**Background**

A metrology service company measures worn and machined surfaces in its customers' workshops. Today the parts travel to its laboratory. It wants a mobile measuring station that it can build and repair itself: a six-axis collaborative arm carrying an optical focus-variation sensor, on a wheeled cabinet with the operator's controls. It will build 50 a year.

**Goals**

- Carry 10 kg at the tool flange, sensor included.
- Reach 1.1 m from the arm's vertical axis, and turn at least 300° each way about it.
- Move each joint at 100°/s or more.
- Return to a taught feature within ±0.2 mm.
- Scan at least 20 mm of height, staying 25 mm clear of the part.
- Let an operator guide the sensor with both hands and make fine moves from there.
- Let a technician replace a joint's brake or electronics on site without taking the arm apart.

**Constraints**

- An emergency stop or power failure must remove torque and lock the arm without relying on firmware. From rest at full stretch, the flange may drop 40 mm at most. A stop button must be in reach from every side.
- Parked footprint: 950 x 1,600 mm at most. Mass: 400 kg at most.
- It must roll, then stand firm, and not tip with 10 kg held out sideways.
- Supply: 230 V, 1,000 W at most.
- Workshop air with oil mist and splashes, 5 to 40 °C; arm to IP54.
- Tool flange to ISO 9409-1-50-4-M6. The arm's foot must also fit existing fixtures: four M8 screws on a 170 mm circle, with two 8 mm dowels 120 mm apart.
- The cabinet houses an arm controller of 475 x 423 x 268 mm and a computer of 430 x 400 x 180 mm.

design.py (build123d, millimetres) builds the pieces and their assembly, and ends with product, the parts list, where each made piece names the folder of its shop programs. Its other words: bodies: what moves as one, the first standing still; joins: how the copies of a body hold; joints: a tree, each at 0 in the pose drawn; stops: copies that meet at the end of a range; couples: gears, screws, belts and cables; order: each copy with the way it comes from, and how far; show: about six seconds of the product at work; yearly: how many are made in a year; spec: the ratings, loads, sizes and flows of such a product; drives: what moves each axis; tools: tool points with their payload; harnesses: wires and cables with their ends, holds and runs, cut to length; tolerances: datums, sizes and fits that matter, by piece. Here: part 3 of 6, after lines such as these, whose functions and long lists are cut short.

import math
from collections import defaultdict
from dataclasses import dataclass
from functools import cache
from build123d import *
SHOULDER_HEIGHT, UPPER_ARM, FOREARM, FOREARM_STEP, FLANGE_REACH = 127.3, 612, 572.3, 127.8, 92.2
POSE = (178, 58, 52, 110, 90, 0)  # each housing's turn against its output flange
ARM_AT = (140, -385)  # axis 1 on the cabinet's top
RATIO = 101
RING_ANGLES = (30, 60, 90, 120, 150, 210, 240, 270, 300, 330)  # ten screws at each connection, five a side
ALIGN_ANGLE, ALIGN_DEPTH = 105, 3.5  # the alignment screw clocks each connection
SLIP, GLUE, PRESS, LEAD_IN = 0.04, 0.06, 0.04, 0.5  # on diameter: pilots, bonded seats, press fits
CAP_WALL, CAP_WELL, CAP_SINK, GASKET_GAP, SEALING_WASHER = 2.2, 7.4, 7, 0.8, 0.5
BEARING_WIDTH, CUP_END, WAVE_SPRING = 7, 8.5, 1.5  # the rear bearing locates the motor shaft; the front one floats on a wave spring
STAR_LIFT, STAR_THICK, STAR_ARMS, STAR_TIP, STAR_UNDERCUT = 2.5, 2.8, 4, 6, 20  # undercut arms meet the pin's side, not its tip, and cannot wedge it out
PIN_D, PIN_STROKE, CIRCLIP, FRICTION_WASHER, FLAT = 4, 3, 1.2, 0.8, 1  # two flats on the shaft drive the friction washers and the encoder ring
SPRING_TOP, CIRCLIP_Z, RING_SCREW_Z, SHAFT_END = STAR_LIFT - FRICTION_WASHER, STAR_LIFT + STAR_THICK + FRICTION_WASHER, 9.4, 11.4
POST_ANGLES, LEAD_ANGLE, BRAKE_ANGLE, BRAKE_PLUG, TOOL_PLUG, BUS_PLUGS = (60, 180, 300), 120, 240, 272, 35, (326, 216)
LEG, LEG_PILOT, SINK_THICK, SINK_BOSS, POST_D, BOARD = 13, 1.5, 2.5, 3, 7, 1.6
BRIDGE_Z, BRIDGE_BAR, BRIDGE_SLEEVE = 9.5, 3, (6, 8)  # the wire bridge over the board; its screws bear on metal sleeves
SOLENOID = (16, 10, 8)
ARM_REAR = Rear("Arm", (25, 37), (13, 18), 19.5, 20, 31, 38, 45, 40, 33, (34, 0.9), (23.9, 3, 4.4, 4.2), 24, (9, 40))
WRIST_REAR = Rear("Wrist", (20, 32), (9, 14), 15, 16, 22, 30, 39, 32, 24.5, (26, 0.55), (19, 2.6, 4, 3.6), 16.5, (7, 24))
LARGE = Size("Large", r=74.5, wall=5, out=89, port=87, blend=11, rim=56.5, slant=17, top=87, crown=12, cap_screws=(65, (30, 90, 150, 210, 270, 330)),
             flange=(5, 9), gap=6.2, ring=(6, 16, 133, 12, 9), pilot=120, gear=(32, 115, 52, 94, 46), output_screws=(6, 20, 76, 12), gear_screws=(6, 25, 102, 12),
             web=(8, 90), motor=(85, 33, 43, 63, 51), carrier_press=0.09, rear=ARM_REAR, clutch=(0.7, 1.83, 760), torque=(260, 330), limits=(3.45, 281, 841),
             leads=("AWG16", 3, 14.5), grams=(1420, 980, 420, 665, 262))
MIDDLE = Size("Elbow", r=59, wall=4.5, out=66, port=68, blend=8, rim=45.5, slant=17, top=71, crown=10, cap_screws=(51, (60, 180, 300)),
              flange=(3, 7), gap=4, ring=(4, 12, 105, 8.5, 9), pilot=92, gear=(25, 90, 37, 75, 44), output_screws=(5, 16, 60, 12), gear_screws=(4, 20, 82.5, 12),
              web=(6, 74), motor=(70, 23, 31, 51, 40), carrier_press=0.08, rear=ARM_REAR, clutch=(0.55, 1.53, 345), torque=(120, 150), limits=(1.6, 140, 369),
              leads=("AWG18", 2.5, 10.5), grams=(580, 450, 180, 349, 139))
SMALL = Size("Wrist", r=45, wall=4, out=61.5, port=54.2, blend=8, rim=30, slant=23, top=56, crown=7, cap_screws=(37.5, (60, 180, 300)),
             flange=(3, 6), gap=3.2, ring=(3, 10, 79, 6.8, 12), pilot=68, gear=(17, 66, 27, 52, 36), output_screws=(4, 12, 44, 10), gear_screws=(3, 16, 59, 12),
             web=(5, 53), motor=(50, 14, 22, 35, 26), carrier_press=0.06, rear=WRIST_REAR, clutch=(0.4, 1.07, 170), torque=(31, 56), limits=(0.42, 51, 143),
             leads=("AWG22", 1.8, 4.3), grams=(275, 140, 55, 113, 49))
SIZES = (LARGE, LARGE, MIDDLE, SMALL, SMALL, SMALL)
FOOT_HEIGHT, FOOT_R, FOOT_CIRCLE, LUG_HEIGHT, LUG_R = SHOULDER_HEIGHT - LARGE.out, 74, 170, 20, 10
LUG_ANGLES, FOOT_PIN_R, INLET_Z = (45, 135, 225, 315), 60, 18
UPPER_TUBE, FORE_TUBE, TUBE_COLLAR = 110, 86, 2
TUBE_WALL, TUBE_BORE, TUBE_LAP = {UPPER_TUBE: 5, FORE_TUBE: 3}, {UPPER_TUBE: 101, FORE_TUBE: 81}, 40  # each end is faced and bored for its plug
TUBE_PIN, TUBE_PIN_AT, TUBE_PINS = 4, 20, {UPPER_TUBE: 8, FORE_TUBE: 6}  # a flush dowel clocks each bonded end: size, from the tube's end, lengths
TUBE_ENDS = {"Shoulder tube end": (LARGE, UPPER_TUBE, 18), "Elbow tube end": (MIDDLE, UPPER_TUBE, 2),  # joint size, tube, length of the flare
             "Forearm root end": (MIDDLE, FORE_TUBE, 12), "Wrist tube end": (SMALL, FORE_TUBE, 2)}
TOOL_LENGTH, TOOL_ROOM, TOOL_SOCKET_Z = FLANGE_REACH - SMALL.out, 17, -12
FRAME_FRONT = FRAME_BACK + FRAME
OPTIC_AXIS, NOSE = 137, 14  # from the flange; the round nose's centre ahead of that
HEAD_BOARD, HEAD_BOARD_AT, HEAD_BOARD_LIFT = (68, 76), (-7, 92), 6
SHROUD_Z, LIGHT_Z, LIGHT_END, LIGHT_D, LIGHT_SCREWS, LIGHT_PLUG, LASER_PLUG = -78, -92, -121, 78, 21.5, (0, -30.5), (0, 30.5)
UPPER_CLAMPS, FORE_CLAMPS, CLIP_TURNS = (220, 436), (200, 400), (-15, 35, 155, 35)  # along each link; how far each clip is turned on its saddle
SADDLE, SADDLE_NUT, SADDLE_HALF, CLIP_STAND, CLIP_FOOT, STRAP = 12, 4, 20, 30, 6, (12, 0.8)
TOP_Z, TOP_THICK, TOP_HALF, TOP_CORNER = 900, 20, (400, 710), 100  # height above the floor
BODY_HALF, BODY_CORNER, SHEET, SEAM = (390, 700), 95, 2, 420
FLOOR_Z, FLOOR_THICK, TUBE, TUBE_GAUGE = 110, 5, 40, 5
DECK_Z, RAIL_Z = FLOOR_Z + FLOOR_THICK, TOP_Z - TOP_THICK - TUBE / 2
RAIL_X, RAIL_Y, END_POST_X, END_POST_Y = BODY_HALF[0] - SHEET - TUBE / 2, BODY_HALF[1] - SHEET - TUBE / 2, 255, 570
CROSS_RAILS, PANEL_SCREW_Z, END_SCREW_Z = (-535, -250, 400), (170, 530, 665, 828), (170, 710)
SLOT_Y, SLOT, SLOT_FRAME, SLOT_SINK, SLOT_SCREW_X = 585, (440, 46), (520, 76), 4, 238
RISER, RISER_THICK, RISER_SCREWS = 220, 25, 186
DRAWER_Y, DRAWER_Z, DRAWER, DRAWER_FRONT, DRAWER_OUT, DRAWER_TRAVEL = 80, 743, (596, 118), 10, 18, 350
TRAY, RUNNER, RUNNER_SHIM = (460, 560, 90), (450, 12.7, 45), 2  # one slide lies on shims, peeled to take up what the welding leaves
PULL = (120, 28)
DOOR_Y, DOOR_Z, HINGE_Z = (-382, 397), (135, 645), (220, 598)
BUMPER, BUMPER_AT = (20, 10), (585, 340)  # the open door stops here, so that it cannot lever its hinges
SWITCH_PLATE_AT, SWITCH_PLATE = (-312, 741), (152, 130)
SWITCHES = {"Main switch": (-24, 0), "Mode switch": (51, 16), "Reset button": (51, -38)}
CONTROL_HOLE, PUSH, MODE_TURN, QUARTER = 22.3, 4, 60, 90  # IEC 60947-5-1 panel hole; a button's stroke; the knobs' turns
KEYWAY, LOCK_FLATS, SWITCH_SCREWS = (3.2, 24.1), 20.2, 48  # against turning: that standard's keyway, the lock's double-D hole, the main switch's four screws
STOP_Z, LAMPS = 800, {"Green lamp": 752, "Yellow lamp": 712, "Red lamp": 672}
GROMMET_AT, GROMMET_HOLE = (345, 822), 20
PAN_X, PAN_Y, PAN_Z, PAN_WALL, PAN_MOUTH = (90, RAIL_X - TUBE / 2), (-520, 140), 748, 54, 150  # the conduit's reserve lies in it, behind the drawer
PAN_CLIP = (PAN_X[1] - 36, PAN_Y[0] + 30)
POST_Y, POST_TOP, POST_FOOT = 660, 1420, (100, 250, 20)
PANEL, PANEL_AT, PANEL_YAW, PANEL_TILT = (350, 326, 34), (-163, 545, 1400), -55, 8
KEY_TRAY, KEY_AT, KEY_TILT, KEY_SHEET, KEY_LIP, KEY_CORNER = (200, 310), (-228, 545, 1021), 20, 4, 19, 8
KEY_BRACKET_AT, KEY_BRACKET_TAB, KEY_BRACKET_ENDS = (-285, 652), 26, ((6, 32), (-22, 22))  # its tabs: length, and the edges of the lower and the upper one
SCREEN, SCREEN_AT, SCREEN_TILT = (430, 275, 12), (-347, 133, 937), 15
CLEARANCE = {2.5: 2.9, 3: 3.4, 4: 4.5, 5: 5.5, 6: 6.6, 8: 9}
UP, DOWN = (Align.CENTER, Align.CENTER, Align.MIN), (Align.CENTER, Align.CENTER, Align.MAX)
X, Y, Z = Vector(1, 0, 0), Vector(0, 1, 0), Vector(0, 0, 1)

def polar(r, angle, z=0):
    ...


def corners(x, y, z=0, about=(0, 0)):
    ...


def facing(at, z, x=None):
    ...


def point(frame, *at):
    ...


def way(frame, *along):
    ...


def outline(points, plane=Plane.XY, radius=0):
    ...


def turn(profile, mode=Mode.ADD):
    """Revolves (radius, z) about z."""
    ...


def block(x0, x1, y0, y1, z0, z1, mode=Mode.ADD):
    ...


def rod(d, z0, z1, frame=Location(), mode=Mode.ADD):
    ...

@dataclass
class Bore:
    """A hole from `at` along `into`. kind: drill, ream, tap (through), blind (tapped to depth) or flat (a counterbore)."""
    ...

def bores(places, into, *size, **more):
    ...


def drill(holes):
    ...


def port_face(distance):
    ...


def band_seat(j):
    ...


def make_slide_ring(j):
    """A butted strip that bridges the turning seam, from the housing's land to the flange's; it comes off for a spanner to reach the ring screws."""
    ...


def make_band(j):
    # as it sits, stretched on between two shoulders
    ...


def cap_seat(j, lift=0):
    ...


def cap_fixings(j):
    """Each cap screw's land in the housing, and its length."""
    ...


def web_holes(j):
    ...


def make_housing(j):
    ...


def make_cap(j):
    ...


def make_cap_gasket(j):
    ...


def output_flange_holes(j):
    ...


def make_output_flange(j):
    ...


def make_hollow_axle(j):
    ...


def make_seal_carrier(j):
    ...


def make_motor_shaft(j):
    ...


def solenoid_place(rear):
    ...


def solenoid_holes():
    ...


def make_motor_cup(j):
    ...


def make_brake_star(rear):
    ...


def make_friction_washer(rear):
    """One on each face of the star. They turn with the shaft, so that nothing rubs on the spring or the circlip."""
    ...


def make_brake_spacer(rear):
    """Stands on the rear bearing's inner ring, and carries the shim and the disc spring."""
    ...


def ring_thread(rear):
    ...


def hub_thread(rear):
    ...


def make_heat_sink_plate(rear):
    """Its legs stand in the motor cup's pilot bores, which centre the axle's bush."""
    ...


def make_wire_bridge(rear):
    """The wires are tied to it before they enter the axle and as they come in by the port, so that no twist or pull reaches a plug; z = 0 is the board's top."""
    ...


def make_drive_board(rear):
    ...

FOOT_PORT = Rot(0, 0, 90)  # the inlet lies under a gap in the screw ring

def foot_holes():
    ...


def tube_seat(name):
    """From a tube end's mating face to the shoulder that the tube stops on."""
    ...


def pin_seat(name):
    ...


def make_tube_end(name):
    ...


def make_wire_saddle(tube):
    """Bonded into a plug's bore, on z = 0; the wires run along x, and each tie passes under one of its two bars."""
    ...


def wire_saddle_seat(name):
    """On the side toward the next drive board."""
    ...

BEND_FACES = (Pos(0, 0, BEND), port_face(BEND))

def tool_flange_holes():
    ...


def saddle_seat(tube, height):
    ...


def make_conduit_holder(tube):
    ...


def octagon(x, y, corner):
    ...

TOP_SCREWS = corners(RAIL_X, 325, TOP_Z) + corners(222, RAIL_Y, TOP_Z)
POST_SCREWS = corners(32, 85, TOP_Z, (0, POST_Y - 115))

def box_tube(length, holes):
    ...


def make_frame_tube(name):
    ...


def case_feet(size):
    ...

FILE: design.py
def top_holes():
    return (bores(TOP_SCREWS, -Z, 11, 6.5, "flat") + bores(TOP_SCREWS, -Z, CLEARANCE[5], TOP_THICK)
            + bores(corners(RISER_SCREWS / 2, RISER_SCREWS / 2, TOP_Z, ARM_AT) + POST_SCREWS, -Z, 8, TOP_THICK, "tap")
            + bores([(KEY_BRACKET_PLACE * keyboard_bracket_holes()[0].floor).position], -Z, 5, 10, "blind")
            + bores(corners(SLOT_SCREW_X, SLOT_Y, TOP_Z - SLOT_SINK), -Z, 5, TOP_THICK - SLOT_SINK, "tap"))


def slot_outline(z):
    with BuildSketch(Plane.XY.offset(z)) as slot:
        with Locations((0, -SLOT_Y), (0, SLOT_Y)):
            SlotOverall(*SLOT)
    return slot.sketch


def slot_rebates():
    with BuildSketch(Plane.XY.offset(TOP_Z)) as rebates:
        with Locations((0, -SLOT_Y), (0, SLOT_Y)):
            RectangleRounded(SLOT_FRAME[0] + 1, SLOT_FRAME[1] + 1, 15.5)
    return rebates.sketch


def make_slot_frame():
    with BuildPart() as frame:
        with BuildSketch():
            RectangleRounded(*SLOT_FRAME, 15)
            SlotOverall(*SLOT, mode=Mode.SUBTRACT)
            with Locations((SLOT_SCREW_X, 0), (-SLOT_SCREW_X, 0)):
                Circle(CLEARANCE[5] / 2, mode=Mode.SUBTRACT)
        extrude(amount=SHEET)
    return frame.part


def top_outline():
    return outline(octagon(*TOP_HALF, TOP_CORNER), Plane.XY.offset(TOP_Z), 5)


def make_top_plate():
    with BuildPart() as top:
        extrude(top_outline(), -TOP_THICK)
        chamfer(top.edges().group_by(Axis.Z)[-1], 2)
        extrude(slot_rebates(), -SLOT_SINK, mode=Mode.SUBTRACT)
        extrude(slot_outline(TOP_Z), -TOP_THICK, mode=Mode.SUBTRACT)
        drill(top_holes())
    return top.part


def riser_holes():
    fixings = corners(RISER_SCREWS / 2, RISER_SCREWS / 2, RISER_THICK)
    return (bores(fixings, -Z, 14, 9, "flat") + bores(fixings, -Z, CLEARANCE[8], RISER_THICK)
            + bores([polar(FOOT_CIRCLE / 2, a, RISER_THICK) for a in LUG_ANGLES], -Z, 8, RISER_THICK, "tap")
            + bores([(side * FOOT_PIN_R, 0, RISER_THICK) for side in (1, -1)], -Z, 8, 12, "ream"))


def riser_outline():
    return outline([(p.X, p.Y) for p in corners(RISER / 2, RISER / 2)], radius=10)


def make_riser_plate():
    with BuildPart() as riser:
        extrude(riser_outline(), RISER_THICK)
        drill(riser_holes())
    return riser.part


def keyed_hole():
    with BuildSketch() as hole:
        Circle(CONTROL_HOLE / 2)
        Rectangle(KEYWAY[0], KEYWAY[1] - CONTROL_HOLE / 2, align=(Align.CENTER, Align.MIN))
    return hole.sketch


def lock_hole():
    with BuildSketch() as hole:
        Circle(CONTROL_HOLE / 2)
        Rectangle(LOCK_FLATS, CONTROL_HOLE, mode=Mode.INTERSECT)
    return hole.sketch


KEYED_HOLE, LOCK_HOLE = keyed_hole(), lock_hole()


def corner_face(side, z):
    """On the outside of a cut corner at the arm's end of the cabinet."""
    return facing((side * (BODY_HALF[0] - BODY_CORNER / 2), BODY_CORNER / 2 - BODY_HALF[1], z), (side, -1, 0), (1, side, 0))


def end_panel_path(inset=0):
    x, y, corner = BODY_HALF[0] - inset, BODY_HALF[1] - inset, BODY_CORNER - inset * (2 - math.sqrt(2))
    return [(-x, -SEAM - 1), (-x, corner - y), (corner - x, -y), (x - corner, -y), (x, corner - y), (x, -SEAM - 1)]


def end_panel_screws():
    return ([Bore(Vector(side * BODY_HALF[0], -SEAM - 11, z), X * -side, 6, SHEET) for side in (1, -1) for z in PANEL_SCREW_Z[:2] + PANEL_SCREW_Z[3:]]
            + [Bore(Vector(side * BODY_HALF[0], -END_POST_Y, z), X * -side, 6, SHEET) for side in (1, -1) for z in END_SCREW_Z]
            + bores([(side * END_POST_X, -BODY_HALF[1], z) for side in (1, -1) for z in END_SCREW_Z] + [(0, -BODY_HALF[1], RAIL_Z - 11)], Y, 6, SHEET))


def end_panel_holes(lamps):
    faces = [corner_face(1, z) for z in LAMPS.values() if lamps]
    return end_panel_screws() + [Bore(face.position, way(face, -Z), CONTROL_HOLE, SHEET) for face in faces]


def make_end_panel(lamps):
    with BuildPart() as panel:
        for inset, mode in ((0, Mode.ADD), (SHEET, Mode.SUBTRACT)):
            with BuildSketch(Plane.XY.offset(FLOOR_Z)) as plan:
                Polygon(*end_panel_path(inset), align=None)
                fillet([v for v in plan.vertices() if v.Y < -SEAM - 2], 2 * SHEET - inset)
            extrude(amount=TOP_Z - TOP_THICK - 1 - FLOOR_Z, mode=mode)
        drill(end_panel_holes(lamps))
        for side in (1, -1):
            extrude(corner_face(side, STOP_Z) * KEYED_HOLE, -SHEET, mode=Mode.SUBTRACT)
    return panel.part


SIDE = Plane.YZ.offset(-BODY_HALF[0])  # outside of the drawer's side; flat pieces on it have x along the cabinet, y up and z inward
SIDE_SCREWS = [Vector(side * (SEAM - 11), z) for side in (1, -1) for z in PANEL_SCREW_Z]
PLATE_SCREWS = corners(SWITCH_PLATE[0] / 2 - 7, SWITCH_PLATE[1] / 2 - 7)
HINGE_Y = DOOR_Y[1] + 1.5


def hinge_holes(side):
    return bores([(HINGE_Y + side * 13, z + dz, 0) for z in HINGE_Z for dz in (15, -15)], Z, CLEARANCE[4], SHEET)


def side_blank(openings):
    with BuildSketch() as blank:
        with Locations((0, FLOOR_Z)):
            Rectangle(2 * SEAM - 1, TOP_Z - TOP_THICK - 1 - FLOOR_Z, align=(Align.CENTER, Align.MIN))
        with Locations(*SIDE_SCREWS):
            Circle(3, mode=Mode.SUBTRACT)
        if openings:
            with Locations((DRAWER_Y, DRAWER_Z)):
                RectangleRounded(DRAWER[0] + 6, DRAWER[1] + 6, 2, mode=Mode.SUBTRACT)
            with Locations(GROMMET_AT):  # for the screen's cable
                Circle(GROMMET_HOLE / 2, mode=Mode.SUBTRACT)
            with Locations((sum(DOOR_Y) / 2, sum(DOOR_Z) / 2)):
                RectangleRounded(DOOR_Y[1] - DOOR_Y[0] + 6, DOOR_Z[1] - DOOR_Z[0] + 8, 2, mode=Mode.SUBTRACT)
            with Locations(SWITCH_PLATE_AT):
                RectangleRounded(SWITCH_PLATE[0] - 12, SWITCH_PLATE[1] - 22, 3, mode=Mode.SUBTRACT)
            with Locations(*[h.at for h in hinge_holes(1)], *[p + Vector(*SWITCH_PLATE_AT) for p in PLATE_SCREWS]):
                Circle(CLEARANCE[4] / 2, mode=Mode.SUBTRACT)
    return blank.sketch


def make_side_panel(name):
    with BuildPart() as panel:
        extrude(side_blank(openings=name == "Drawer side panel"), SHEET)
    return panel.part


def make_switch_plate():
    with BuildPart() as plate:
        with BuildSketch():
            RectangleRounded(*SWITCH_PLATE, 4)
            with Locations(*PLATE_SCREWS):
                Circle(CLEARANCE[4] / 2, mode=Mode.SUBTRACT)
            with Locations(SWITCHES["Mode switch"], SWITCHES["Reset button"]):
                add(KEYED_HOLE, mode=Mode.SUBTRACT)
            with Locations(SWITCHES["Main switch"]):
                Circle(CONTROL_HOLE / 2, mode=Mode.SUBTRACT)
                with GridLocations(SWITCH_SCREWS, SWITCH_SCREWS, 2, 2):
                    Circle(1.6, mode=Mode.SUBTRACT)
        extrude(amount=SHEET)
    return plate.part


DOOR_FLANGE, DOOR_PULL, DOOR_LOCK, DOOR_STOP = 20, (DOOR_Y[0] + 50, 430), (DOOR_Y[0] + 36, 335), 8


def make_door():
    with BuildPart() as door:
        for inset, mode in ((0, Mode.ADD), (SHEET, Mode.SUBTRACT)):
            with BuildSketch(Plane.YZ.offset(DOOR_Y[0])) as channel:
                with Locations((sum(DOOR_Z) / 2, inset)):
                    Rectangle(DOOR_Z[1] - DOOR_Z[0] - 2 * inset, DOOR_FLANGE, align=(Align.CENTER, Align.MIN))
                fillet(channel.vertices().group_by(Axis.Y)[0], 2 * SHEET - inset)
            extrude(amount=DOOR_Y[1] - DOOR_Y[0], mode=mode)
        with Locations(DOOR_PULL):
            Box(PULL[1], PULL[0], 3 * SHEET, mode=Mode.SUBTRACT)
        extrude(Pos(*DOOR_LOCK) * LOCK_HOLE, SHEET, mode=Mode.SUBTRACT)
        drill(hinge_holes(-1))
    return door.part

def make_hinge_leaf(side):
    """side 1 is screwed to the panel and carries the pin; the knuckle lies along y."""
    knuckle = facing((0, 0, -5), Y)
    with BuildPart() as leaf:
        block(side * 5.3, side * 20, -25, 25, -5, 0)
        for y0, y1 in ((-25, -10), (10, 25)) if side > 0 else ((-9.9, 9.9),):
            rod(9.6, y0, y1, knuckle)
            block(0, side * 6, y0, y1, -5, -0.6)
        rod(4 if side > 0 else 4.1, -25, 25, knuckle, Mode.ADD if side > 0 else Mode.SUBTRACT)
        drill(bores([(side * 13, y, -5) for y in (15, -15)], Z, CLEARANCE[4], 5, sink=8.96))
    return leaf.part


def make_door_stop():
    """Welded to the upright: the door shuts on its front, and the lock's tongue turns behind it."""
    left, right, low, high = TUBE / 2 - SEAM, DOOR_Y[0] + 14, DOOR_LOCK[1] - 40, DOOR_PULL[1] + 20
    with BuildPart() as stop:
        extrude(outline([(left, low), (right, low, 4), (right, high, 4), (left, high)], Plane.XY.offset(SHEET)), DOOR_STOP)
    return stop.part


def make_door_bumper():
    with BuildPart() as bumper:
        turn([(0, -BUMPER[1]), (BUMPER[0] / 2, -BUMPER[1], 2), (BUMPER[0] / 2, 0), (0, 0)])
    return bumper.part


def make_recessed_pull(wall):
    with BuildPart() as pull:
        with BuildSketch():
            RectangleRounded(PULL[0] + 8, PULL[1] + 8, 3)
        extrude(amount=-1.5)
        Box(*PULL, 14, align=UP)
        for side in (1, -1):  # barbs
            extrude(outline([(side * PULL[1] / 2, wall), (side * (PULL[1] / 2 + 0.5), wall), (side * PULL[1] / 2, wall + 3)], Plane.YZ), 20, both=True)
        block(2 - PULL[0] / 2, PULL[0] / 2 - 2, 1.5 - PULL[1] / 2, PULL[1] / 2 - 1.5, -2, 12.5, Mode.SUBTRACT)
    return pull.part


FRONT_SCREWS = [Vector(x, -16) for x in (-228, -116, 116, 228)]
RUNNER_SCREWS, PULL_WINDOW = (-150, 150), (PULL[0] + 4, PULL[1] + 6)


def make_drawer_front():
    with BuildPart() as front:
        with BuildSketch():
            RectangleRounded(*DRAWER, 2)
            Rectangle(*PULL, mode=Mode.SUBTRACT)
        extrude(amount=DRAWER_FRONT)
        drill(bores(FRONT_SCREWS, Z, CLEARANCE[4], DRAWER_FRONT))
    return front.part


def tray_holes():
    depth, width, height = TRAY
    return ([Bore(Vector(x, side * width / 2, height / 2), Y * -side, CLEARANCE[4], SHEET) for side in (1, -1) for x in RUNNER_SCREWS]
            + bores([(-depth / 2, p.X, height / 2 + p.Y) for p in FRONT_SCREWS], X, 4, SHEET, "tap"))


def make_drawer_tray():
    """Four flanges, with open corners."""
    depth, width, height = TRAY
    with BuildPart() as tray:
        for plane, span, length in ((Plane.XZ, depth, width), (Plane.YZ, width, depth)):
            with BuildSketch(plane) as channel:
                RectangleRounded(span, 2 * height, 2 * SHEET, align=(Align.CENTER, Align.MIN))
                with Locations((0, SHEET)):
                    RectangleRounded(span - 2 * SHEET, 2 * height, SHEET, align=(Align.CENTER, Align.MIN), mode=Mode.SUBTRACT)
                with Locations((0, height)):
                    Rectangle(2 * span, 2 * height, align=(Align.CENTER, Align.MIN), mode=Mode.SUBTRACT)
            extrude(channel.sketch, length / 2 - 4 * SHEET, both=True)
        block(4 * SHEET - depth / 2, depth / 2 - 4 * SHEET, 4 * SHEET - width / 2, width / 2 - 4 * SHEET, 0, SHEET)
        with Locations((-depth / 2, 0, height / 2)):
            Box(3 * SHEET, *PULL_WINDOW, mode=Mode.SUBTRACT)
        drill(tray_holes())
    return tray.part


def runner_threads(z, into, depth):
    return bores([(x, 0, z) for x in RUNNER_SCREWS], into, 4, depth)


def make_runner_rail():
    # the slide's fixed channel, whose deeper groove ends the travel both ways; balls and hold-in detent are not drawn
    length, _, height = RUNNER
    with BuildPart() as rail:
        block(-length / 2, length / 2, -height / 2, height / 2, 0, 11)
        block(-length / 2, length / 2 - 5, 3 - height / 2, height / 2 - 3, 6.5, 11, Mode.SUBTRACT)
        block(length / 2 - 25 - DRAWER_TRAVEL, length / 2 - 5, 3 - height / 2, height / 2 - 3, 5, 11, Mode.SUBTRACT)
        drill(runner_threads(0, Z, 6.5))
    return rail.part


def make_runner_member():
    length, thick, height = RUNNER
    with BuildPart() as member:
        block(-length / 2, length / 2 - 5, 3.1 - height / 2, height / 2 - 3.1, 6.6, thick)
        block(length / 2 - 25, length / 2 - 5, 3.1 - height / 2, height / 2 - 3.1, 5.2, thick)
        drill(runner_threads(thick, -Z, thick - 6.6))
    return member.part


def make_runner_carrier():
    """Hangs between the long rails; x across the cabinet, y up from the slide's middle."""
    top = RAIL_Z - TUBE / 2 - DRAWER_Z
    with BuildPart() as carrier:
        extrude(outline([(-RAIL_X - 10, -30), (RAIL_X + 10, -30), (RAIL_X + 10, top), (-RAIL_X - 10, top)], radius=2), 3)
        block(PAN_X[0] - 1, PAN_X[1] + 1, PAN_Z - DRAWER_Z, PAN_Z + PAN_WALL + 10 - DRAWER_Z, 0, 3, Mode.SUBTRACT)  # the conduit pan lies on this window's sill
        drill(bores([(DRAWER_FRONT - BODY_HALF[0] + TRAY[0] / 2 + x, 0, 0) for x in RUNNER_SCREWS], Z, CLEARANCE[4], 3))
    return carrier.part


def bent_section(points, thickness, plane):
    """Sheet along its middle line, with inner radii of one thickness."""
    with BuildSketch(plane) as section:
        with BuildLine():
            FilletPolyline(*points, radius=1.5 * thickness)
        trace(line_width=thickness)
    return section.sketch


def make_conduit_pan():
    """A channel; the conduit comes in where its inner wall is cut back."""
    left, right, floor, rim = PAN_X[0] + SHEET / 2, PAN_X[1] - SHEET / 2, PAN_Z + SHEET / 2, PAN_Z + PAN_WALL
    with BuildPart() as pan:
        extrude(bent_section([(left, rim), (left, floor), (right, floor), (right, rim)], SHEET, Plane.XZ.offset(-PAN_Y[0])), PAN_Y[1] - PAN_Y[0], Y)
        block(PAN_X[0], PAN_X[0] + 4 * SHEET, PAN_Y[0], PAN_Y[0] + PAN_MOUTH, PAN_Z, rim, Mode.SUBTRACT)
        drill(bores([(*PAN_CLIP, PAN_Z)], Z, CLEARANCE[5], SHEET))
    return pan.part


# ---------------------------------------------------------------- 22 mm controls: the panel's face is z = 0
BARREL, TERMINALS, SWITCH_DEPTH = [(0, -14), (11, -14, LEAD_IN), (11, 0)], 30, 50
CONTROL_BODY = [(0, -TERMINALS), (10, -TERMINALS, 1), (10, -14), *BARREL[1:]]  # in one piece with its contacts


def plunger(r, top):
    """The captive foot of a button or knob, in a collar that ends at `top`."""
    return [(0, top - 4), (r + 0.6, top - 4), (r + 0.6, top - 3), (r, top - 3)]


def plunger_bore(r, top, stroke=0.1):
    return [(r + 0.1, top), (r + 0.1, top - 3), (r + 0.7, top - 3), (r + 0.7, top - 4 - stroke), (0, top - 4 - stroke)]


def turn_stop(r, top, swing=0):
    """The lug under a knob's foot; with a swing, the slot in which it runs."""
    play = 0.2 if swing else 0
    section = outline([(r - 2 - play, top - 6 - play), (r + play, top - 6 - play), (r + play, top - 4), (r - 2 - play, top - 4)], Plane.XZ)
    revolve(section, -Axis.Z, 20 + swing, mode=Mode.SUBTRACT if swing else Mode.ADD)


def key_nose():
    block(0.1 - KEYWAY[0] / 2, KEYWAY[0] / 2 - 0.1, 10, KEYWAY[1] - CONTROL_HOLE / 2 - 0.15, 0.1 - SHEET, 0)


def make_stop_collar():
    with BuildPart() as collar:
        turn([*CONTROL_BODY, (23, 0), (23, 2), (15, 2), (15, 12, 1), *plunger_bore(13, 12, PUSH)])
        key_nose()
    return collar.part


def make_stop_mushroom():
    with BuildPart() as mushroom:
        turn([*plunger(13, 12), (13, 12 + PUSH), (14, 22), (20, 27), (20, 36, 2.5), (0, 38)])
    return mushroom.part


def make_round_control(height):
    with BuildPart() as control:
        turn([*CONTROL_BODY, (15, 0), (15, height - 3, 1), (12, height - 3), (12, height, 1.5), (0, height)])
    return control.part


def labelled_collar(top, stroke):
    """A control's collar on its legend holder."""
    block(-15, 15, 0, 37, 0, 4)
    block(-13, 13, 18, 35, 3, 4, Mode.SUBTRACT)
    turn([*CONTROL_BODY, (14.5, 0), (14.5, top, 1), (0, top)])
    turn([(0, top), *plunger_bore(12, top, stroke)], Mode.SUBTRACT)
    key_nose()


def make_reset_button():
    with BuildPart() as button:
        labelled_collar(13, PUSH)
    return button.part


def make_reset_cap():
    with BuildPart() as cap:
        turn([*plunger(12, 13), (12, 16, 1.5), (0, 16)])
    return cap.part


def make_mode_switch():
    with BuildPart() as switch:
        labelled_collar(11, 0.1)
        turn_stop(10, 11, MODE_TURN)
    return switch.part


def make_mode_knob():
    with BuildPart() as knob:
        turn([*plunger(12, 11), (12, 14, 1.5), (0, 14)])
        extrude(outline([(-13, 13), (13, 13), (11, 32), (-8, 28)], Plane.YZ, 2), 3.5, both=True)
        turn_stop(10, 11)
    return knob.part


def main_switch_holes(z, *size):
    return bores(corners(SWITCH_SCREWS / 2, SWITCH_SCREWS / 2, z), Z, *size)


def make_main_switch_plate():
    with BuildPart() as plate:
        with BuildSketch():
            RectangleRounded(66, 66, 5)
        extrude(amount=8)
        turn([*BARREL, (30, 0), (30, 28, 1.5), (26.1, 28), *plunger_bore(26, 13)[1:]])
        with Locations((0, 0, 19)), PolarLocations(28, 4, start_angle=45):  # windows for padlocks
            Box(8, 9, 10, mode=Mode.SUBTRACT)
        turn_stop(20, 13, QUARTER)
        drill(main_switch_holes(0, 2.3, 6.5))
    return plate.part


def make_main_switch_knob():
    with BuildPart() as knob:
        turn([*plunger(26, 13), (26, 30, 1), (0, 30)])
        extrude(outline([(-27, 28.5), (27, 28.5), (24, 46), (-27, 46)], Plane.YZ, 3), 7, both=True)
        turn_stop(20, 13)
    return knob.part


def make_main_switch_body():
    with BuildPart() as body:
        rod(29, -16, -SHEET)
        block(-20, 20, -20, 20, -SWITCH_DEPTH, -16)
        with BuildSketch(Plane.XY.offset(-SHEET)):
            RectangleRounded(SWITCH_SCREWS + 9, SWITCH_SCREWS + 9, 4)
        extrude(amount=-SHEET)
        rod(22.1, -15, -SHEET, mode=Mode.SUBTRACT)
        drill(main_switch_holes(-2 * SHEET, 3.2, SHEET))
    return body.part


def make_door_lock():
    with BuildPart() as lock:
        turn([*BARREL, (14, 0), (14, 4, 1.5), *plunger_bore(8.5, 4)])
        for side in (1, -1):
            block(side * (LOCK_FLATS / 2 - 0.1), side * 12, -11, 11, -14, 0, Mode.SUBTRACT)
        rod(10.1, -14, 0, mode=Mode.SUBTRACT)
        turn_stop(8.5, 4, QUARTER)
    return lock.part


def make_lock_insert():
    with BuildPart() as insert:
        turn([*plunger(8.5, 4), (8.5, 4), (7, 4), (7, 1), (0, 1)])
        rod(10, -14.2, 0)
        block(-3.5, 3.5, -3.5, 3.5, -17.2, 4)  # the square takes the key outside and the tongue inside
        turn_stop(8.5, 4)
    return insert.part


def make_lock_tongue():
    grip = -SHEET - DOOR_STOP
    with BuildPart() as tongue:
        extrude(outline([(9, -14.2), (-16, -14.2), (-20, grip), (-35, grip, 1), (-35, grip - 3), (-21, grip - 3), (-17, -17.2), (9, -17.2)], Plane.XZ), 9, both=True)
        block(-3.5, 3.5, -3.5, 3.5, -18, 0, Mode.SUBTRACT)
    return tongue.part


def make_ring_nut():
    with BuildPart() as nut:
        with BuildSketch(Plane.XY.offset(-SHEET)):
            RegularPolygon(13.5, 8, major_radius=False)
            Circle(11, mode=Mode.SUBTRACT)
        extrude(amount=-8)
    return nut.part


def make_case(size):
    # a bought box, drawn without its sockets and fans
    with BuildPart() as case:
        Box(*size, align=UP)
        fillet(case.edges().filter_by(Axis.Z), 8)
        drill(bores(case_feet(size), Z, 6, 14))
    return case.part


# ================================================================ operator's post, screens
PANEL_PLACE = Pos(*PANEL_AT) * Rot(0, 0, PANEL_YAW) * Rot(90 - PANEL_TILT, 0, 0)  # on its face: x right, y up
POST_BASE, POST_LENGTH = TOP_Z + POST_FOOT[2], POST_TOP - TOP_Z - POST_FOOT[2]
KEY_PLACE = Pos(*KEY_AT) * Rot(0, -KEY_TILT, 0)
SCREEN_PLACE = Pos(*SCREEN_AT) * Rot(0, 0, -90) * Rot(90 - SCREEN_TILT, 0, 0)  # at the middle of its lower edge
ARM_SEATS = (KEY_AT[2] - 35, POST_TOP - 45)  # heights of the keyboard's and the panel's arm


def post_foot_outline():
    return outline([(p.X, p.Y) for p in corners(POST_FOOT[0] / 2, POST_FOOT[1] / 2, about=(0, POST_Y - 92))], Plane.XY.offset(TOP_Z), 6)


def post_foot_holes():
    return bores(POST_SCREWS, Z, CLEARANCE[8], POST_FOOT[2])


def make_post_foot():
    with BuildPart() as foot:
        extrude(post_foot_outline(), POST_FOOT[2])
        drill(post_foot_holes())
    return foot.part


def post_holes():
    return bores([(-TUBE / 2, 0, z + dz - POST_BASE - POST_LENGTH / 2) for z in ARM_SEATS for dz in (30, -30)], X, 5, TUBE_GAUGE, "tap")


def make_post():
    return box_tube(POST_LENGTH, post_holes())


def make_post_plug():
    inside = TUBE - 2 * TUBE_GAUGE
    with BuildPart() as plug:
        with BuildSketch():
            RectangleRounded(TUBE, TUBE, TUBE_GAUGE + 1)
        extrude(amount=5)
        fillet(plug.edges().group_by(Axis.Z)[-1], 2)
        Box(inside - 2.4, inside - 2.4, 11, align=DOWN)
        with BuildSketch(*[Plane.XY.offset(-z) for z in (3, 6, 9)]):  # ribs, as the tube bends them
            RectangleRounded(inside + PRESS, inside + PRESS, 1)
        extrude(amount=0.9)
        Box(inside - 5.6, inside - 5.6, 11, align=DOWN, mode=Mode.SUBTRACT)
    return plug.part


def support_arm(z, head):
    # from the post to a VESA 100 plate whose face is z = 0 of head; its swivels are drawn locked
    root, ball = Vector(-TUBE / 2 - 24, POST_Y, z), point(head, 0, 0, -26)
    with BuildPart() as arm:
        block(-TUBE / 2 - 6, -TUBE / 2, POST_Y - 18, POST_Y + 18, z - 40, z + 40)
        block(root.X - 16, -TUBE / 2 - 6, POST_Y - 16, POST_Y + 16, z - 18, z + 18)
        rod(24, 0, (ball - root).length, facing(root, ball - root))
        rod(40, -44, -3, head)
        with Locations(head):
            Box(116, 116, 4, align=DOWN)
        drill(bores([point(head, p) for p in corners(50, 50)], way(head, -Z), CLEARANCE[4], 4) + bores([(-TUBE / 2, POST_Y, z + dz) for dz in (30, -30)], -X, CLEARANCE[5], 6))
    return arm.part


def make_panel_arm():
    return support_arm(ARM_SEATS[1], PANEL_PLACE * Pos(0, 0, -PANEL[2]))


def make_keyboard_arm():
    return support_arm(ARM_SEATS[0], KEY_PLACE)


BUTTON_ROW, PANEL_STOP, PANEL_BUTTONS, PANEL_GLASS = -114, -132, [-78 + 30.5 * k for k in range(8)], (PANEL[0] - 12, 232, 41)
PANEL_DISPLAY, SCREEN_DISPLAY, PANE_ROOM = (300, 188), (404, 240), 1.5


def operator_panel_threads():
    return bores(corners(50, 50, -PANEL[2]), Z, 4, 8) + bores([(PANEL_STOP, BUTTON_ROW, 0)], -Z, 22, TERMINALS) + bores([(x, BUTTON_ROW, 5) for x in PANEL_BUTTONS], -Z, 22, 20)


def make_operator_panel():
    with BuildPart() as panel:
        with BuildSketch():
            RectangleRounded(PANEL[0], PANEL[1], 7)
        extrude(amount=-PANEL[2])
        chamfer(panel.edges().group_by(Axis.Z)[0], 6)
        with Locations((0, PANEL_GLASS[2])):
            Box(*PANEL_GLASS[:2], 2, align=DOWN, mode=Mode.SUBTRACT)
        for x in PANEL_BUTTONS:
            rod(28, 0, 5, Pos(x, BUTTON_ROW))
        drill(operator_panel_threads())
        extrude(Pos(PANEL_STOP, BUTTON_ROW) * KEYED_HOLE, -SHEET, mode=Mode.SUBTRACT)
    return panel.part


def make_pane(width, height, display=None):
    with BuildPart() as pane:
        Box(width, height, 2, align=DOWN)
        if display:
            Box(display[0] + 2 * PANE_ROOM, display[1] + 2 * PANE_ROOM, 2, align=DOWN, mode=Mode.SUBTRACT)
    return pane.part


def make_panel_button():
    # drawn at rest, without its stroke
    with BuildPart() as button:
        turn([*BARREL, (11, 5), (11.5, 5), (11.5, 8, 1), (0, 8)])
    return button.part


KEY_BRACKET_PLACE = Pos(*KEY_BRACKET_AT, TOP_Z)
KEY_BRACKET_HEAD = Pos(0, 0, KEY_AT[2] - TOP_Z + (KEY_BRACKET_AT[0] - KEY_AT[0]) * math.tan(math.radians(KEY_TILT))) * Rot(0, -KEY_TILT, 0)  # on the tray's underside


def keyboard_bracket_holes():
    reach = KEY_BRACKET_TAB - 9
    return bores([(-reach, sum(KEY_BRACKET_ENDS[0]) / 2, KEY_SHEET)], -Z, CLEARANCE[5], KEY_SHEET) + bores(
        [point(KEY_BRACKET_HEAD, reach, y, -KEY_SHEET) for y in (13, -13)], way(KEY_BRACKET_HEAD, Z), CLEARANCE[4], KEY_SHEET)


def keyboard_bracket_path():
    """The sheet's middle line in x and z: foot, web and upper tab."""
    knee, tip = (point(KEY_BRACKET_HEAD, x, 0, -KEY_SHEET / 2) for x in (-KEY_SHEET / 2 * math.tan(math.radians(KEY_TILT)), KEY_BRACKET_TAB))
    return [(-KEY_BRACKET_TAB, KEY_SHEET / 2), (0, KEY_SHEET / 2), (0, knee.Z), (tip.X, tip.Z)]


def keyboard_bracket_outline(low, high, plane=Plane.XY):
    """The cranked web in y and z, with its ends drawn on to low and high."""
    (a, b), (c, d) = KEY_BRACKET_ENDS
    with BuildSketch(plane) as web:
        Polygon((a, low), (b, low), (b, 17), (-56, 42), (-60, 55), (8, 60), (11, 82), (d, 82), (d, high),
                (c, high), (c, 82), (-7, 82), (-9, 70), (-84, 65), (-75, 36), (a, 13), align=None)
        fillet([v for v in web.vertices() if low + 1 < v.Y < high - 1], 4)
    return web.sketch


def make_keyboard_bracket():
    """Carries the tray's front edge on the cabinet's top."""
    with BuildPart() as bracket:
        extrude(bent_section(keyboard_bracket_path(), KEY_SHEET, Plane.XZ), KEY_TRAY[1] / 2, both=True)
        extrude(keyboard_bracket_outline(0, KEY_AT[2] - TOP_Z, Plane.YZ), 2 * KEY_BRACKET_TAB, both=True, mode=Mode.INTERSECT)
        drill(keyboard_bracket_holes())
    return bracket.part


def keyboard_tray_holes():
    bracket = [(KEY_PLACE.inverse() * KEY_BRACKET_PLACE * h.floor).position for h in keyboard_bracket_holes()[1:]]
    return bores(corners(50, 50) + bracket, Z, 4, KEY_SHEET, "tap")  # VESA 100


def make_keyboard_tray():
    (depth, width), middle = KEY_TRAY, KEY_SHEET / 2
    with BuildPart() as tray:
        extrude(bent_section([(middle - depth / 2, KEY_LIP), (middle - depth / 2, middle), (depth / 2, middle)], KEY_SHEET, Plane.XZ), width / 2, both=True)
        fillet(tray.edges().filter_by(Axis.Z).group_by(Axis.X)[-1] + tray.edges().filter_by(Axis.X).group_by(Axis.Z)[-1], KEY_CORNER)
        drill(keyboard_tray_holes())
    return tray.part


def make_keyboard():
    with BuildPart() as keyboard:
        with Locations(*corners(KEY_TRAY[0] / 2 - 30, KEY_TRAY[1] / 2 - 25)):  # feet
            Cylinder(8, 1, align=UP)
        with BuildSketch(Plane.XY.offset(1)):
            RectangleRounded(KEY_TRAY[0] - 24, KEY_TRAY[1] - 10, 6)
        extrude(amount=7)
        with BuildSketch(Plane.XY.offset(8)):
            with GridLocations(26, 20, 6, 14):
                Rectangle(20, 17)
        extrude(amount=3)
    return keyboard.part


def make_touch_screen():
    """The case with its foot and prop, as it stands on the top."""
    x, y, z = SCREEN_AT
    with BuildPart() as screen:
        with BuildSketch(SCREEN_PLACE * Pos(0, SCREEN[1] / 2, -2)):
            RectangleRounded(SCREEN[0], SCREEN[1], 4)
        extrude(amount=2 - SCREEN[2])
        extrude(outline([(x - 16, TOP_Z), (x + 62, TOP_Z), (x + 62, TOP_Z + 14), (x + 26, z + 40), (x + 15, z + 40), (x + 4, z - 4), (x - 10, z - 6)], Plane.XZ.offset(-y), 2), 110, both=True)
        extrude(outline([(x + 58, z + 185), (x + 38, z + 115), (x + 105, TOP_Z), (x + 135, TOP_Z)], Plane.XZ.offset(-y)), 125, both=True)
    return screen.part


def make_mouse():
    with BuildPart() as mouse:
        for z, length, width, shift in ((0, 50, 28, 0), (12, 54, 31, 0), (25, 44, 26, -4), (34, 26, 16, -9), (37, 8, 5, -11)):
            with BuildSketch(Pos(shift, 0, z)):
                Ellipse(length, width)
        loft()
        with BuildSketch(Plane.XY.offset(24)):  # seam of the top shell
            Ellipse(60, 40)
            with Locations((-4, 0)):
                Ellipse(43, 25, mode=Mode.SUBTRACT)
        extrude(amount=0.8, mode=Mode.SUBTRACT)
        block(0, 60, -0.4, 0.4, 24, 40, Mode.SUBTRACT)  # between the buttons
        rod(20, -3, 3, facing((24, 0, 23), Y))  # wheel
    return mouse.part


def make_mouse_mat():
    with BuildPart() as mat:
        with BuildSketch():
            RectangleRounded(186, 220, 8)
        extrude(amount=2)
    return mat.part


# ================================================================ the made pieces that come in several sizes
def make_large_housing():
    return make_housing(LARGE)


def make_large_cap():
    return make_cap(LARGE)


def make_large_cap_gasket():
    return make_cap_gasket(LARGE)


def make_large_band():
    return make_band(LARGE)


def make_large_slide_ring():
    return make_slide_ring(LARGE)


def make_large_output_flange():
    return make_output_flange(LARGE)


def make_large_hollow_axle():
    return make_hollow_axle(LARGE)


def make_large_seal_carrier():
    return make_seal_carrier(LARGE)


def make_large_motor_shaft():
    return make_motor_shaft(LARGE)


def make_large_motor_cup():
    return make_motor_cup(LARGE)


def make_elbow_housing():
    return make_housing(MIDDLE)


def make_elbow_cap():
    return make_cap(MIDDLE)


def make_elbow_cap_gasket():
    return make_cap_gasket(MIDDLE)


def make_elbow_band():
    return make_band(MIDDLE)


def make_elbow_slide_ring():
    return make_slide_ring(MIDDLE)


def make_elbow_output_flange():
    return make_output_flange(MIDDLE)


def make_elbow_hollow_axle():
    return make_hollow_axle(MIDDLE)


def make_elbow_seal_carrier():
    return make_seal_carrier(MIDDLE)


def make_elbow_motor_shaft():
    return make_motor_shaft(MIDDLE)


def make_elbow_motor_cup():
    return make_motor_cup(MIDDLE)


def make_wrist_housing():
    return make_housing(SMALL)


def make_wrist_cap():
    return make_cap(SMALL)


def make_wrist_cap_gasket():
    return make_cap_gasket(SMALL)


def make_wrist_band():
    return make_band(SMALL)


def make_wrist_slide_ring():
    return make_slide_ring(SMALL)


def make_wrist_output_flange():
    return make_output_flange(SMALL)


def make_wrist_hollow_axle():
    return make_hollow_axle(SMALL)


def make_wrist_seal_carrier():
    return make_seal_carrier(SMALL)


def make_wrist_motor_shaft():
    return make_motor_shaft(SMALL)


def make_wrist_motor_cup():
    return make_motor_cup(SMALL)


def make_arm_brake_star():
    return make_brake_star(ARM_REAR)


def make_arm_friction_washer():
    return make_friction_washer(ARM_REAR)


def make_arm_heat_sink_plate():
    return make_heat_sink_plate(ARM_REAR)


def make_arm_drive_board():
    return make_drive_board(ARM_REAR)


def make_arm_brake_spacer():
    return make_brake_spacer(ARM_REAR)


def make_arm_wire_bridge():
    return make_wire_bridge(ARM_REAR)


def make_wrist_brake_star():
    return make_brake_star(WRIST_REAR)


def make_wrist_friction_washer():
    return make_friction_washer(WRIST_REAR)


def make_wrist_heat_sink_plate():
    return make_heat_sink_plate(WRIST_REAR)


def make_wrist_drive_board():
    return make_drive_board(WRIST_REAR)


def make_wrist_brake_spacer():
    return make_brake_spacer(WRIST_REAR)


def make_wrist_wire_bridge():
    return make_wire_bridge(WRIST_REAR)


def make_shoulder_tube_end():
    return make_tube_end("Shoulder tube end")


def make_elbow_tube_end():
    return make_tube_end("Elbow tube end")


def make_forearm_root_end():
    return make_tube_end("Forearm root end")


def make_wrist_tube_end():
    return make_tube_end("Wrist tube end")


def make_upper_arm_wire_saddle():
    return make_wire_saddle(UPPER_TUBE)


def make_forearm_wire_saddle():
    return make_wire_saddle(FORE_TUBE)


def make_upper_arm_conduit_holder():
    return make_conduit_holder(UPPER_TUBE)


def make_forearm_conduit_holder():
    return make_conduit_holder(FORE_TUBE)


def make_side_upright():
    return make_frame_tube("Side upright")


def make_hinge_upright():
    return make_frame_tube("Hinge upright")


def make_end_upright():
    return make_frame_tube("End upright")


def make_long_rail():
    return make_frame_tube("Long rail")


def make_end_rail():
    return make_frame_tube("End rail")


def make_cross_rail():
    return make_frame_tube("Cross rail")


def make_front_panel():
    return make_end_panel(lamps=True)


def make_back_panel():
    return make_end_panel(lamps=False)


def make_drawer_side_panel():
    return make_side_panel("Drawer side panel")


def make_plain_side_panel():
    return make_side_panel("Plain side panel")


# ================================================================ where everything goes, and in which order
at, bodies, joins, order = defaultdict(list), defaultdict(list, frame=[]), [], []
joints, couples, stops, drives, harnesses = [], [], [], [], []


def copy(piece, place, body="frame"):
    at[piece].append(place)
    bodies[body].append(f"{piece}-{len(at[piece])}")
    return bodies[body][-1]


def step(copies, coming=Z, travel=60, **more):
    return {"put": [copies] if isinstance(copies, str) else list(copies), "from": coming, "travel": travel, **more}


def opened(*copies):
    # split rings are sprung open, hose clips are undone, and rubber bands are stretched over the links
    return {"put": list(copies), "in_place": "opened"}


def group(name, steps):
    order.append({"group": name, "steps": steps})
    return "@" + name


def screws(piece, seats, body="frame", travel=40):
    """Steps that drive a screw at each seat, one step for each direction."""
    ways = defaultdict(list)
    for seat in seats:
        ways[tuple(round(v, 5) + 0.0 for v in way(seat, Z))].append(copy(piece, seat, body))
    return [step(names, coming, travel) for coming, names in ways.items()]


def join(kind, first, *others):
    joins.extend([first, other, kind] for other in others)


def unit(name, pieces, place, kind, travel, on="frame"):
    """A bought control's fixed and moving piece. It moves along or about -z, and its own spring or detent keeps it."""
    pair = [copy(pieces[0], place, on), copy(pieces[1], place, name)]
    joints.append({"name": name, "type": kind, "on": on, "moves": name, "at": place.position, "axis": way(place, -Z), "range": travel, "holds_by": pair})
    stops.extend({"joint": name, "at": end, "between": pair} for end in travel if kind != "ball")
    return pair


FLIP = Rot(180, 0, 0)
RISER_PLACE = Pos(*ARM_AT, TOP_Z)
FOOT_PLACE = RISER_PLACE * Pos(0, 0, RISER_THICK + FOOT_HEIGHT)
INLET = FOOT_PLACE * facing(foot_holes()[-1].at, -Y, X)
H1 = FOOT_PLACE * Rot(0, 0, POSE[0]) * Pos(0, 0, LARGE.out)
H2 = H1 * port_face(LARGE.port) * Rot(0, 0, POSE[1]) * Pos(0, 0, LARGE.out)
H3 = H2 * Pos(UPPER_ARM, 0, 0) * Rot(0, 0, 180)
BEND_PLACE = H3 * Pos(0, 0, -FOREARM_STEP) * Rot(0, 0, POSE[2])
H4 = BEND_PLACE * Pos(FOREARM, 0, 0) * Rot(0, 180, 0)
H5 = H4 * Pos(0, 0, -SMALL.out) * Rot(0, 0, POSE[3]) * port_face(SMALL.port).inverse()
H6 = H5 * Pos(0, 0, -SMALL.out) * Rot(0, 0, POSE[4]) * port_face(SMALL.port).inverse()
TOOL_PLACE = H6 * Pos(0, 0, -SMALL.out) * Rot(0, 0, POSE[5])
TOOL_SOCKET = TOOL_PLACE * tool_flange_holes()[-1].seat
HEAD = TOOL_PLACE * facing((0, 0, -TOOL_LENGTH), -Z, Y)
OPTICS = HEAD * facing((0, 0, OPTIC_AXIS), Y, Z)
HOUSINGS = (H1, H2, H3, H4, H5, H6)
SEATS = (FOOT_PLACE * FOOT_PORT, H1 * port_face(LARGE.port), BEND_PLACE * BEND_FACES[0], H5 * port_face(SMALL.port), H6 * port_face(SMALL.port), TOOL_PLACE)
AXES = ("base", "shoulder", "elbow", "wrist 1", "wrist 2", "wrist 3")
LINKS = ("frame", "shoulder block", "upper arm", "forearm", "wrist 1 block", "wrist 2 block", "tool")
SPEEDS = (120, 120, 180, 180, 180, 180)
TURNS, STRAIGHT, ELBOW_SWING = [-360, 360], POSE[2] - 180, 168
RANGES = (TURNS, TURNS, [STRAIGHT - ELBOW_SWING, STRAIGHT + ELBOW_SWING], TURNS, TURNS, TURNS)
HEAD_CLEAR = {"wrist 1": {"wrist 2": 90}, "wrist 2": {"wrist 1": 70, "wrist 3": 180}}  # a wrist goes all round once head and handles are turned clear of the forearm
modules = [{} for _ in AXES]
saddles = {}  # tube end: its wire saddle's copy and place, and the pin after which the wires are tied in


def cap_screw(thread, length, *_):
    return f"Cap screw M{thread}x{length}"


def ring_screws(j, seat, body):
    return screws(f"Hexagon screw M{j.ring[0]}x{j.ring[1]}", [seat * Pos(polar(j.ring[2] / 2, a, j.flange[0])) * Rot(0, 0, a + 30) for a in RING_ANGLES], body, 80)


def alignment_screw(j, seat, body):
    length = 12 if j is SMALL else 16
    return screws(f"Alignment screw M3x{length}", [seat * facing(polar(j.pilot / 2 - 3.4 + length, ALIGN_ANGLE, -ALIGN_DEPTH), polar(1, ALIGN_ANGLE))], body)


def bayonet(name, j, seat, onto_port):
    """Over the heads and washers, then a twist to the keyholes' ends; an open spanner tightens them through the groove. onto_port: the keyholes are on what is put."""
    sense = 1 if onto_port else -1
    return step(name, way(seat, Z) * sense, 30, turn={"at": seat.position, "axis": way(seat, Z), "angle": -sense * j.ring[4]})

def build_joint(k):
    """Places one joint's pieces; modules[k] keeps their names, and the steps that build it on its port and close it."""
    j, home, seat, axis, m = SIZES[k], HOUSINGS[k], SEATS[k], AXES[k], modules[k]
    rear, up, deck = j.rear, way(home, Z), home * Pos(0, 0, j.deck)
    case, output = (LINKS[k + 1], LINKS[k]) if k < 2 else (LINKS[k], LINKS[k + 1])
    rotor, star, catch, turned, top = f"{axis} rotor", f"{axis} brake star", f"{axis} brake pin", seat * Pos(0, 0, j.out), home * Pos(0, 0, j.board + BOARD)
    front, back, band = home * Pos(0, 0, j.gear_face + WAVE_SPRING), home * Pos(0, 0, j.rear_bearing), seat * band_seat(j)
    for piece, place, body in (("housing", home, case), ("output flange", seat, output), ("hollow axle", home, output), ("gear case", home, case),
                               ("gear output", turned, output), ("wave generator", home, rotor), ("motor shaft", home, rotor),
                               ("rotor", home, rotor), ("stator", home, case), ("motor cup", home, case), ("slide ring", band, case), ("band", band, case),
                               ("cap gasket", home * cap_seat(j), case), ("cap", home, case), ("brake spring", deck, rotor),
                               ("seal carrier", home * Pos(0, 0, j.gear_back), case), ("output seal", home * Pos(0, 0, j.gear_face + 1) * FLIP, case)):
        m[piece] = copy(f"{j.name} {piece}", place, body)
    for piece, place, body in (("bearing spring", home * Pos(0, 0, j.gear_face), output), ("input seal", home * Pos(0, 0, j.gear_back - 1), case),
                               ("brake spacer", deck, rotor), ("brake star", deck * Pos(0, 0, STAR_LIFT), star), ("circlip", deck * Pos(0, 0, CIRCLIP_Z), rotor),
                               ("brake shim", deck, rotor), ("motor encoder ring", deck, rotor), ("heat sink plate", deck, case), ("axle bush", deck, case),
                               ("drive board", home * Pos(0, 0, j.board), case), ("output encoder ring", top, output), ("wire bridge", top, case)):
        m[piece] = copy(f"{rear.name} {piece}", place, body)
    inner, outer = f"{rear.name} bearing inner ring", f"{rear.name} bearing outer ring"
    front_bearing, back_bearing = [copy(inner, front, rotor), copy(outer, front, output)], [copy(inner, back, rotor), copy(outer, back, case)]
    brake = deck * solenoid_place(rear)
    m["solenoid"], pin = copy("Brake solenoid", brake, case), copy("Brake pin", brake, catch)
    washers = [copy(f"{rear.name} friction washer", deck * Pos(0, 0, z), rotor) for z in (SPRING_TOP, STAR_LIFT + STAR_THICK)]
    liners = [copy(f"{rear.name} wire bush", place, output) for place in (seat * FLIP, turned * Pos(0, 0, j.axle_end))]
    grub = copy("Set screw M2.5x4", deck * ring_thread(rear)[0].seat, rotor)  # its key comes over the low side of the rim
    pad = copy("Thermal pad" if rear is WRIST_REAR else "Arm thermal pad", deck * Rot(0, 0, LEAD_ANGLE) * Pos(rear.bridge, 0, LEG + SINK_THICK), case)
    readers = [copy("Motor encoder reader", home * Pos(rear.motor_track, 0, j.board) * FLIP, case), copy("Output encoder reader", top * Pos(-rear.output_track, 0, 0), case)]
    posts = [top * Pos(polar(rear.posts, a)) for a in POST_ANGLES]
    sleeves = [copy("Bridge sleeve", place, case) for place in posts]

    join("press", m["seal carrier"], m["gear case"], m["input seal"])
    join("press", m["hollow axle"], *liners)
    join("press", m["motor shaft"], m["wave generator"], front_bearing[0], back_bearing[0])
    join("glue", m["motor cup"], back_bearing[1])  # retaining compound that a puller frees
    join("press", m["axle bush"], m["heat sink plate"])
    join("press", m["output seal"], m["gear case"])
    join("press", m["band"], m["slide ring"])  # stretched on
    join("glue", m["motor shaft"], m["rotor"])
    join("glue", m["stator"], m["motor cup"])
    join("glue", m["hollow axle"], m["output flange"])
    join("glue", pad, m["heat sink plate"])  # held by its own tack and the board's squeeze
    join("glue", m["wire bridge"], *sleeves)
    join("solder", m["drive board"], *readers)

    carrier = group(f"{axis} seal carrier", [step(m["seal carrier"]), step(m["input seal"], -up)])
    # both bearings are pressed on by their inner rings while the shaft is still loose
    shaft = group(f"{axis} shaft", [step(m["motor shaft"]), step(m["rotor"], up), step(back_bearing, up), step(carrier, -up), step(m["wave generator"], -up),
                                    step(front_bearing, -up)])
    # the carrier is pressed in while the gear's case stands on the anvil
    sealed = group(f"{axis} sealed gear", [step([m["gear case"], m["gear output"]]), step(shaft, up, 160), step(m["output seal"], -up)])
    gear = group(f"{axis} gear", [
        step(m["output flange"]), step(m["hollow axle"], up), step(liners[0], -up), step(liners[1], up), step(m["bearing spring"], up, 160),
        step(sealed, up, 160), *screws(cap_screw(*j.output_screws), [seat * h.seat for h in output_flange_holes(j)[:-1]], output)])
    motor = group(f"{axis} motor", [step(m["motor cup"]), step(m["stator"], -up)])
    sink = group(f"{axis} heat sink", [step(m["heat sink plate"]), step([m["axle bush"], pad], up)])
    board = group(f"{axis} board", [step(m["drive board"]), step(readers[0], -up), step(readers[1], up)])
    bridge = group(f"{axis} wire bridge", [step(m["wire bridge"]), step(sleeves, -up)])
    m["build"] = [
        step(gear, up), *ring_screws(j, seat, output), *alignment_screw(j, seat, output), step(m["housing"], up, 150), step(motor, up, 130),
        *screws(cap_screw(*j.gear_screws), [home * Pos(h.at.X, h.at.Y, j.cup_flange) for h in web_holes(j)], case, 130),
        *[step(name, up, 80) for name in (m["brake spacer"], m["brake shim"], m["brake spring"], washers[0], m["brake star"], washers[1])], opened(m["circlip"]),
        step(m["motor encoder ring"], up, 80), {"put": [grub], "path": [way(home, -X) * (rear.star - rear.tail / 2 + 2), up * 80]}, step([m["solenoid"], pin], up, 80),
        *screws(cap_screw(3, 6), [brake * h.seat for h in solenoid_holes()], case, 80), step(sink, up, 80), step(board, up, 80),
        step(m["output encoder ring"], up, 80), *screws("Cone screw M2.5x4", [top * hub_thread(rear)[0].seat], output, 8), step(bridge, up, 80),
        *screws(cap_screw(3, 35), [place * Pos(0, 0, BRIDGE_SLEEVE[1]) for place in posts], case, 80), opened(m["slide ring"]), opened(m["band"])]
    wells = [(home * Pos(p.X, p.Y, j.top - CAP_SINK), length) for p, length in cap_fixings(j)]
    m["close"] = [step(m["cap gasket"], up), step(m["cap"], up, 70), *screws("Sealing washer", [well for well, _ in wells], case)]
    for size in sorted({length for _, length in wells}):
        m["close"] += screws(cap_screw(3, size), [well * Pos(0, 0, SEALING_WASHER) for well, length in wells if length == size], case, 60)

    line = {"type": "hinge", "at": seat.position, "axis": up if k < 2 else -up}
    joints.append({"name": axis, "on": LINKS[k], "moves": LINKS[k + 1], **line, "range": RANGES[k]} | ({"after": HEAD_CLEAR[axis]} if axis in HEAD_CLEAR else {}))
    joints.append({"name": rotor, "on": case, "moves": rotor, **line, "at": back.position, "axis": -up})
    joints.append({"name": star, "on": rotor, "moves": star, **line, "at": point(deck, 0, 0, STAR_LIFT + STAR_THICK / 2), "holds_by": [washers[0], m["brake star"]]})
    # the pin is held back by the solenoid's current, and thrown in by its spring
    joints.append({"name": catch, "type": "slide", "on": case, "moves": catch, "at": point(brake, 0, 0, SOLENOID[2] / 2), "axis": way(brake, -X),
                   "range": [0, PIN_STROKE], "holds_by": [m["solenoid"], pin]})
    stops.extend({"joint": catch, "at": end, "between": [pin, m["solenoid"]]} for end in (0, PIN_STROKE))
    couples.append({"follows": rotor, "drive": axis, "ratio": RATIO, "between": [m["wave generator"], m["gear output"]], "unit": True})
    drives.append({"joint": axis, "by": [m["stator"], m["rotor"]], "rated": j.torque[0], "peak": j.torque[1], "speed": SPEEDS[k], "brake": True})


def build_tube(name, piece, ends, body):
    """A tube with its two bonded and pinned ends; ends: (piece, the port's face). Gives its group and the steps that fit its bands."""
    (first, root), (second, tip) = ends
    names = [copy(first, root, body), copy(piece, root * Pos(0, 0, tube_seat(first)), body), copy(second, tip, body)]
    join("glue", names[1], names[0], names[2])
    bands, pins, plugs = [], [], []
    for (end, seat), ring in zip(ends, names[::2]):
        (j, tube, _), hole = TUBE_ENDS[end], seat * pin_seat(end)
        pin = copy(f"Dowel {TUBE_PIN}x{TUBE_PINS[tube]}", hole * Pos(0, 0, (tube - TUBE_BORE[tube]) / 2 - TUBE_PINS[tube] - 0.2), body)
        pins.append(step(pin, way(hole, Z), 20))
        join("press", pin, names[1])
        bands.append(copy(f"{j.name} band", seat * band_seat(j), body))
        join("press", bands[-1], ring)  # stretched on
        place = seat * wire_saddle_seat(end)
        saddles[end] = copy(f"{body.capitalize()} wire saddle", place, body), place, pin
        join("glue", saddles[end][0], ring)
        plugs.append(group(end.lower(), [step(ring), step(saddles[end][0], way(seat, Z), 20)]))
    return group(name, [step(plugs[0]), step(names[1], way(root, Z)), step(plugs[1], way(root, Z)), *pins]), [opened(*bands)]


def build_arm():
    for k in range(len(AXES)):
        build_joint(k)
    shoulder, elbow, root, wrist = H2 * port_face(LARGE.port), H3 * port_face(MIDDLE.port), BEND_PLACE * BEND_FACES[1], H4 * port_face(SMALL.port)
    upper, upper_bands = build_tube("upper tube", "Upper arm tube", (("Shoulder tube end", shoulder), ("Elbow tube end", elbow)), "upper arm")
    fore, fore_bands = build_tube("forearm tube", "Forearm tube", (("Forearm root end", root), ("Wrist tube end", wrist)), "forearm")
    mounts = [copy("Tie mount", place, "tool" if name == "tool" else "frame") for name, place in ARM_TIES.items()]
    join("glue", "Riser plate-1", *mounts[:2])
    join("glue", "Tool flange-1", mounts[2])
    bend = group("elbow bend", [step(copy("Elbow bend", BEND_PLACE, "forearm")), *modules[2]["build"], *ring_screws(MIDDLE, root, "forearm"), *ring_screws(MIDDLE, elbow, "upper arm")])
    wrists = group("wrists", [
        step(copy("Tool flange", TOOL_PLACE, "tool")), *screws("Tool socket", [TOOL_SOCKET], "tool"), *screws("Socket cap", [TOOL_SOCKET * Pos(0, 0, 3)], "tool"),
        step(mounts[2], way(TOOL_PLACE, Z)),
        *modules[5]["build"], *modules[4]["build"], *modules[3]["build"], *ring_screws(SMALL, wrist, "forearm")])
    foot = group("foot", [step(copy("Foot", FOOT_PLACE)), *screws("Base socket", [INLET])])
    pins = [copy("Dowel 8x20", RISER_PLACE * h.floor) for h in riser_holes()[-2:]]
    join("press", "Riser plate-1", *pins)
    return [step(pins), step(mounts[:2]), step(foot), *screws(cap_screw(8, 35), [FOOT_PLACE * h.seat for h in foot_holes() if h.d == 8.5]),
            *modules[0]["build"], *modules[1]["build"], *ring_screws(LARGE, shoulder, "upper arm"),
            bayonet(upper, LARGE, shoulder, True), *alignment_screw(LARGE, shoulder, "upper arm"),
            bayonet(bend, MIDDLE, elbow, False), *alignment_screw(MIDDLE, elbow, "upper arm"),
            bayonet(fore, MIDDLE, root, True), *alignment_screw(MIDDLE, root, "forearm"),
            bayonet(wrists, SMALL, wrist, False), *alignment_screw(SMALL, wrist, "forearm"),
            *upper_bands, *fore_bands, *[s for m in modules for s in m["close"]], *screws("Base plug", [INLET])]


HEAD_BOARD_PLACE = HEAD * Pos(*HEAD_BOARD_AT, FRAME_FRONT + HEAD_BOARD_LIFT)
LIGHT_PLACE = OPTICS * Pos(0, 0, LIGHT_Z) * FLIP
CLAMPS = ([(H2 * port_face(x) * Rot(0, 0, -82), UPPER_TUBE, "upper arm") for x in UPPER_CLAMPS]
          + [(BEND_PLACE * port_face(x) * Rot(0, 0, -90), FORE_TUBE, "forearm") for x in FORE_CLAMPS])
CLIPS = [place * saddle_seat(tube, SADDLE) * Rot(0, 0, angle) for (place, tube, _), angle in zip(CLAMPS, CLIP_TURNS)]
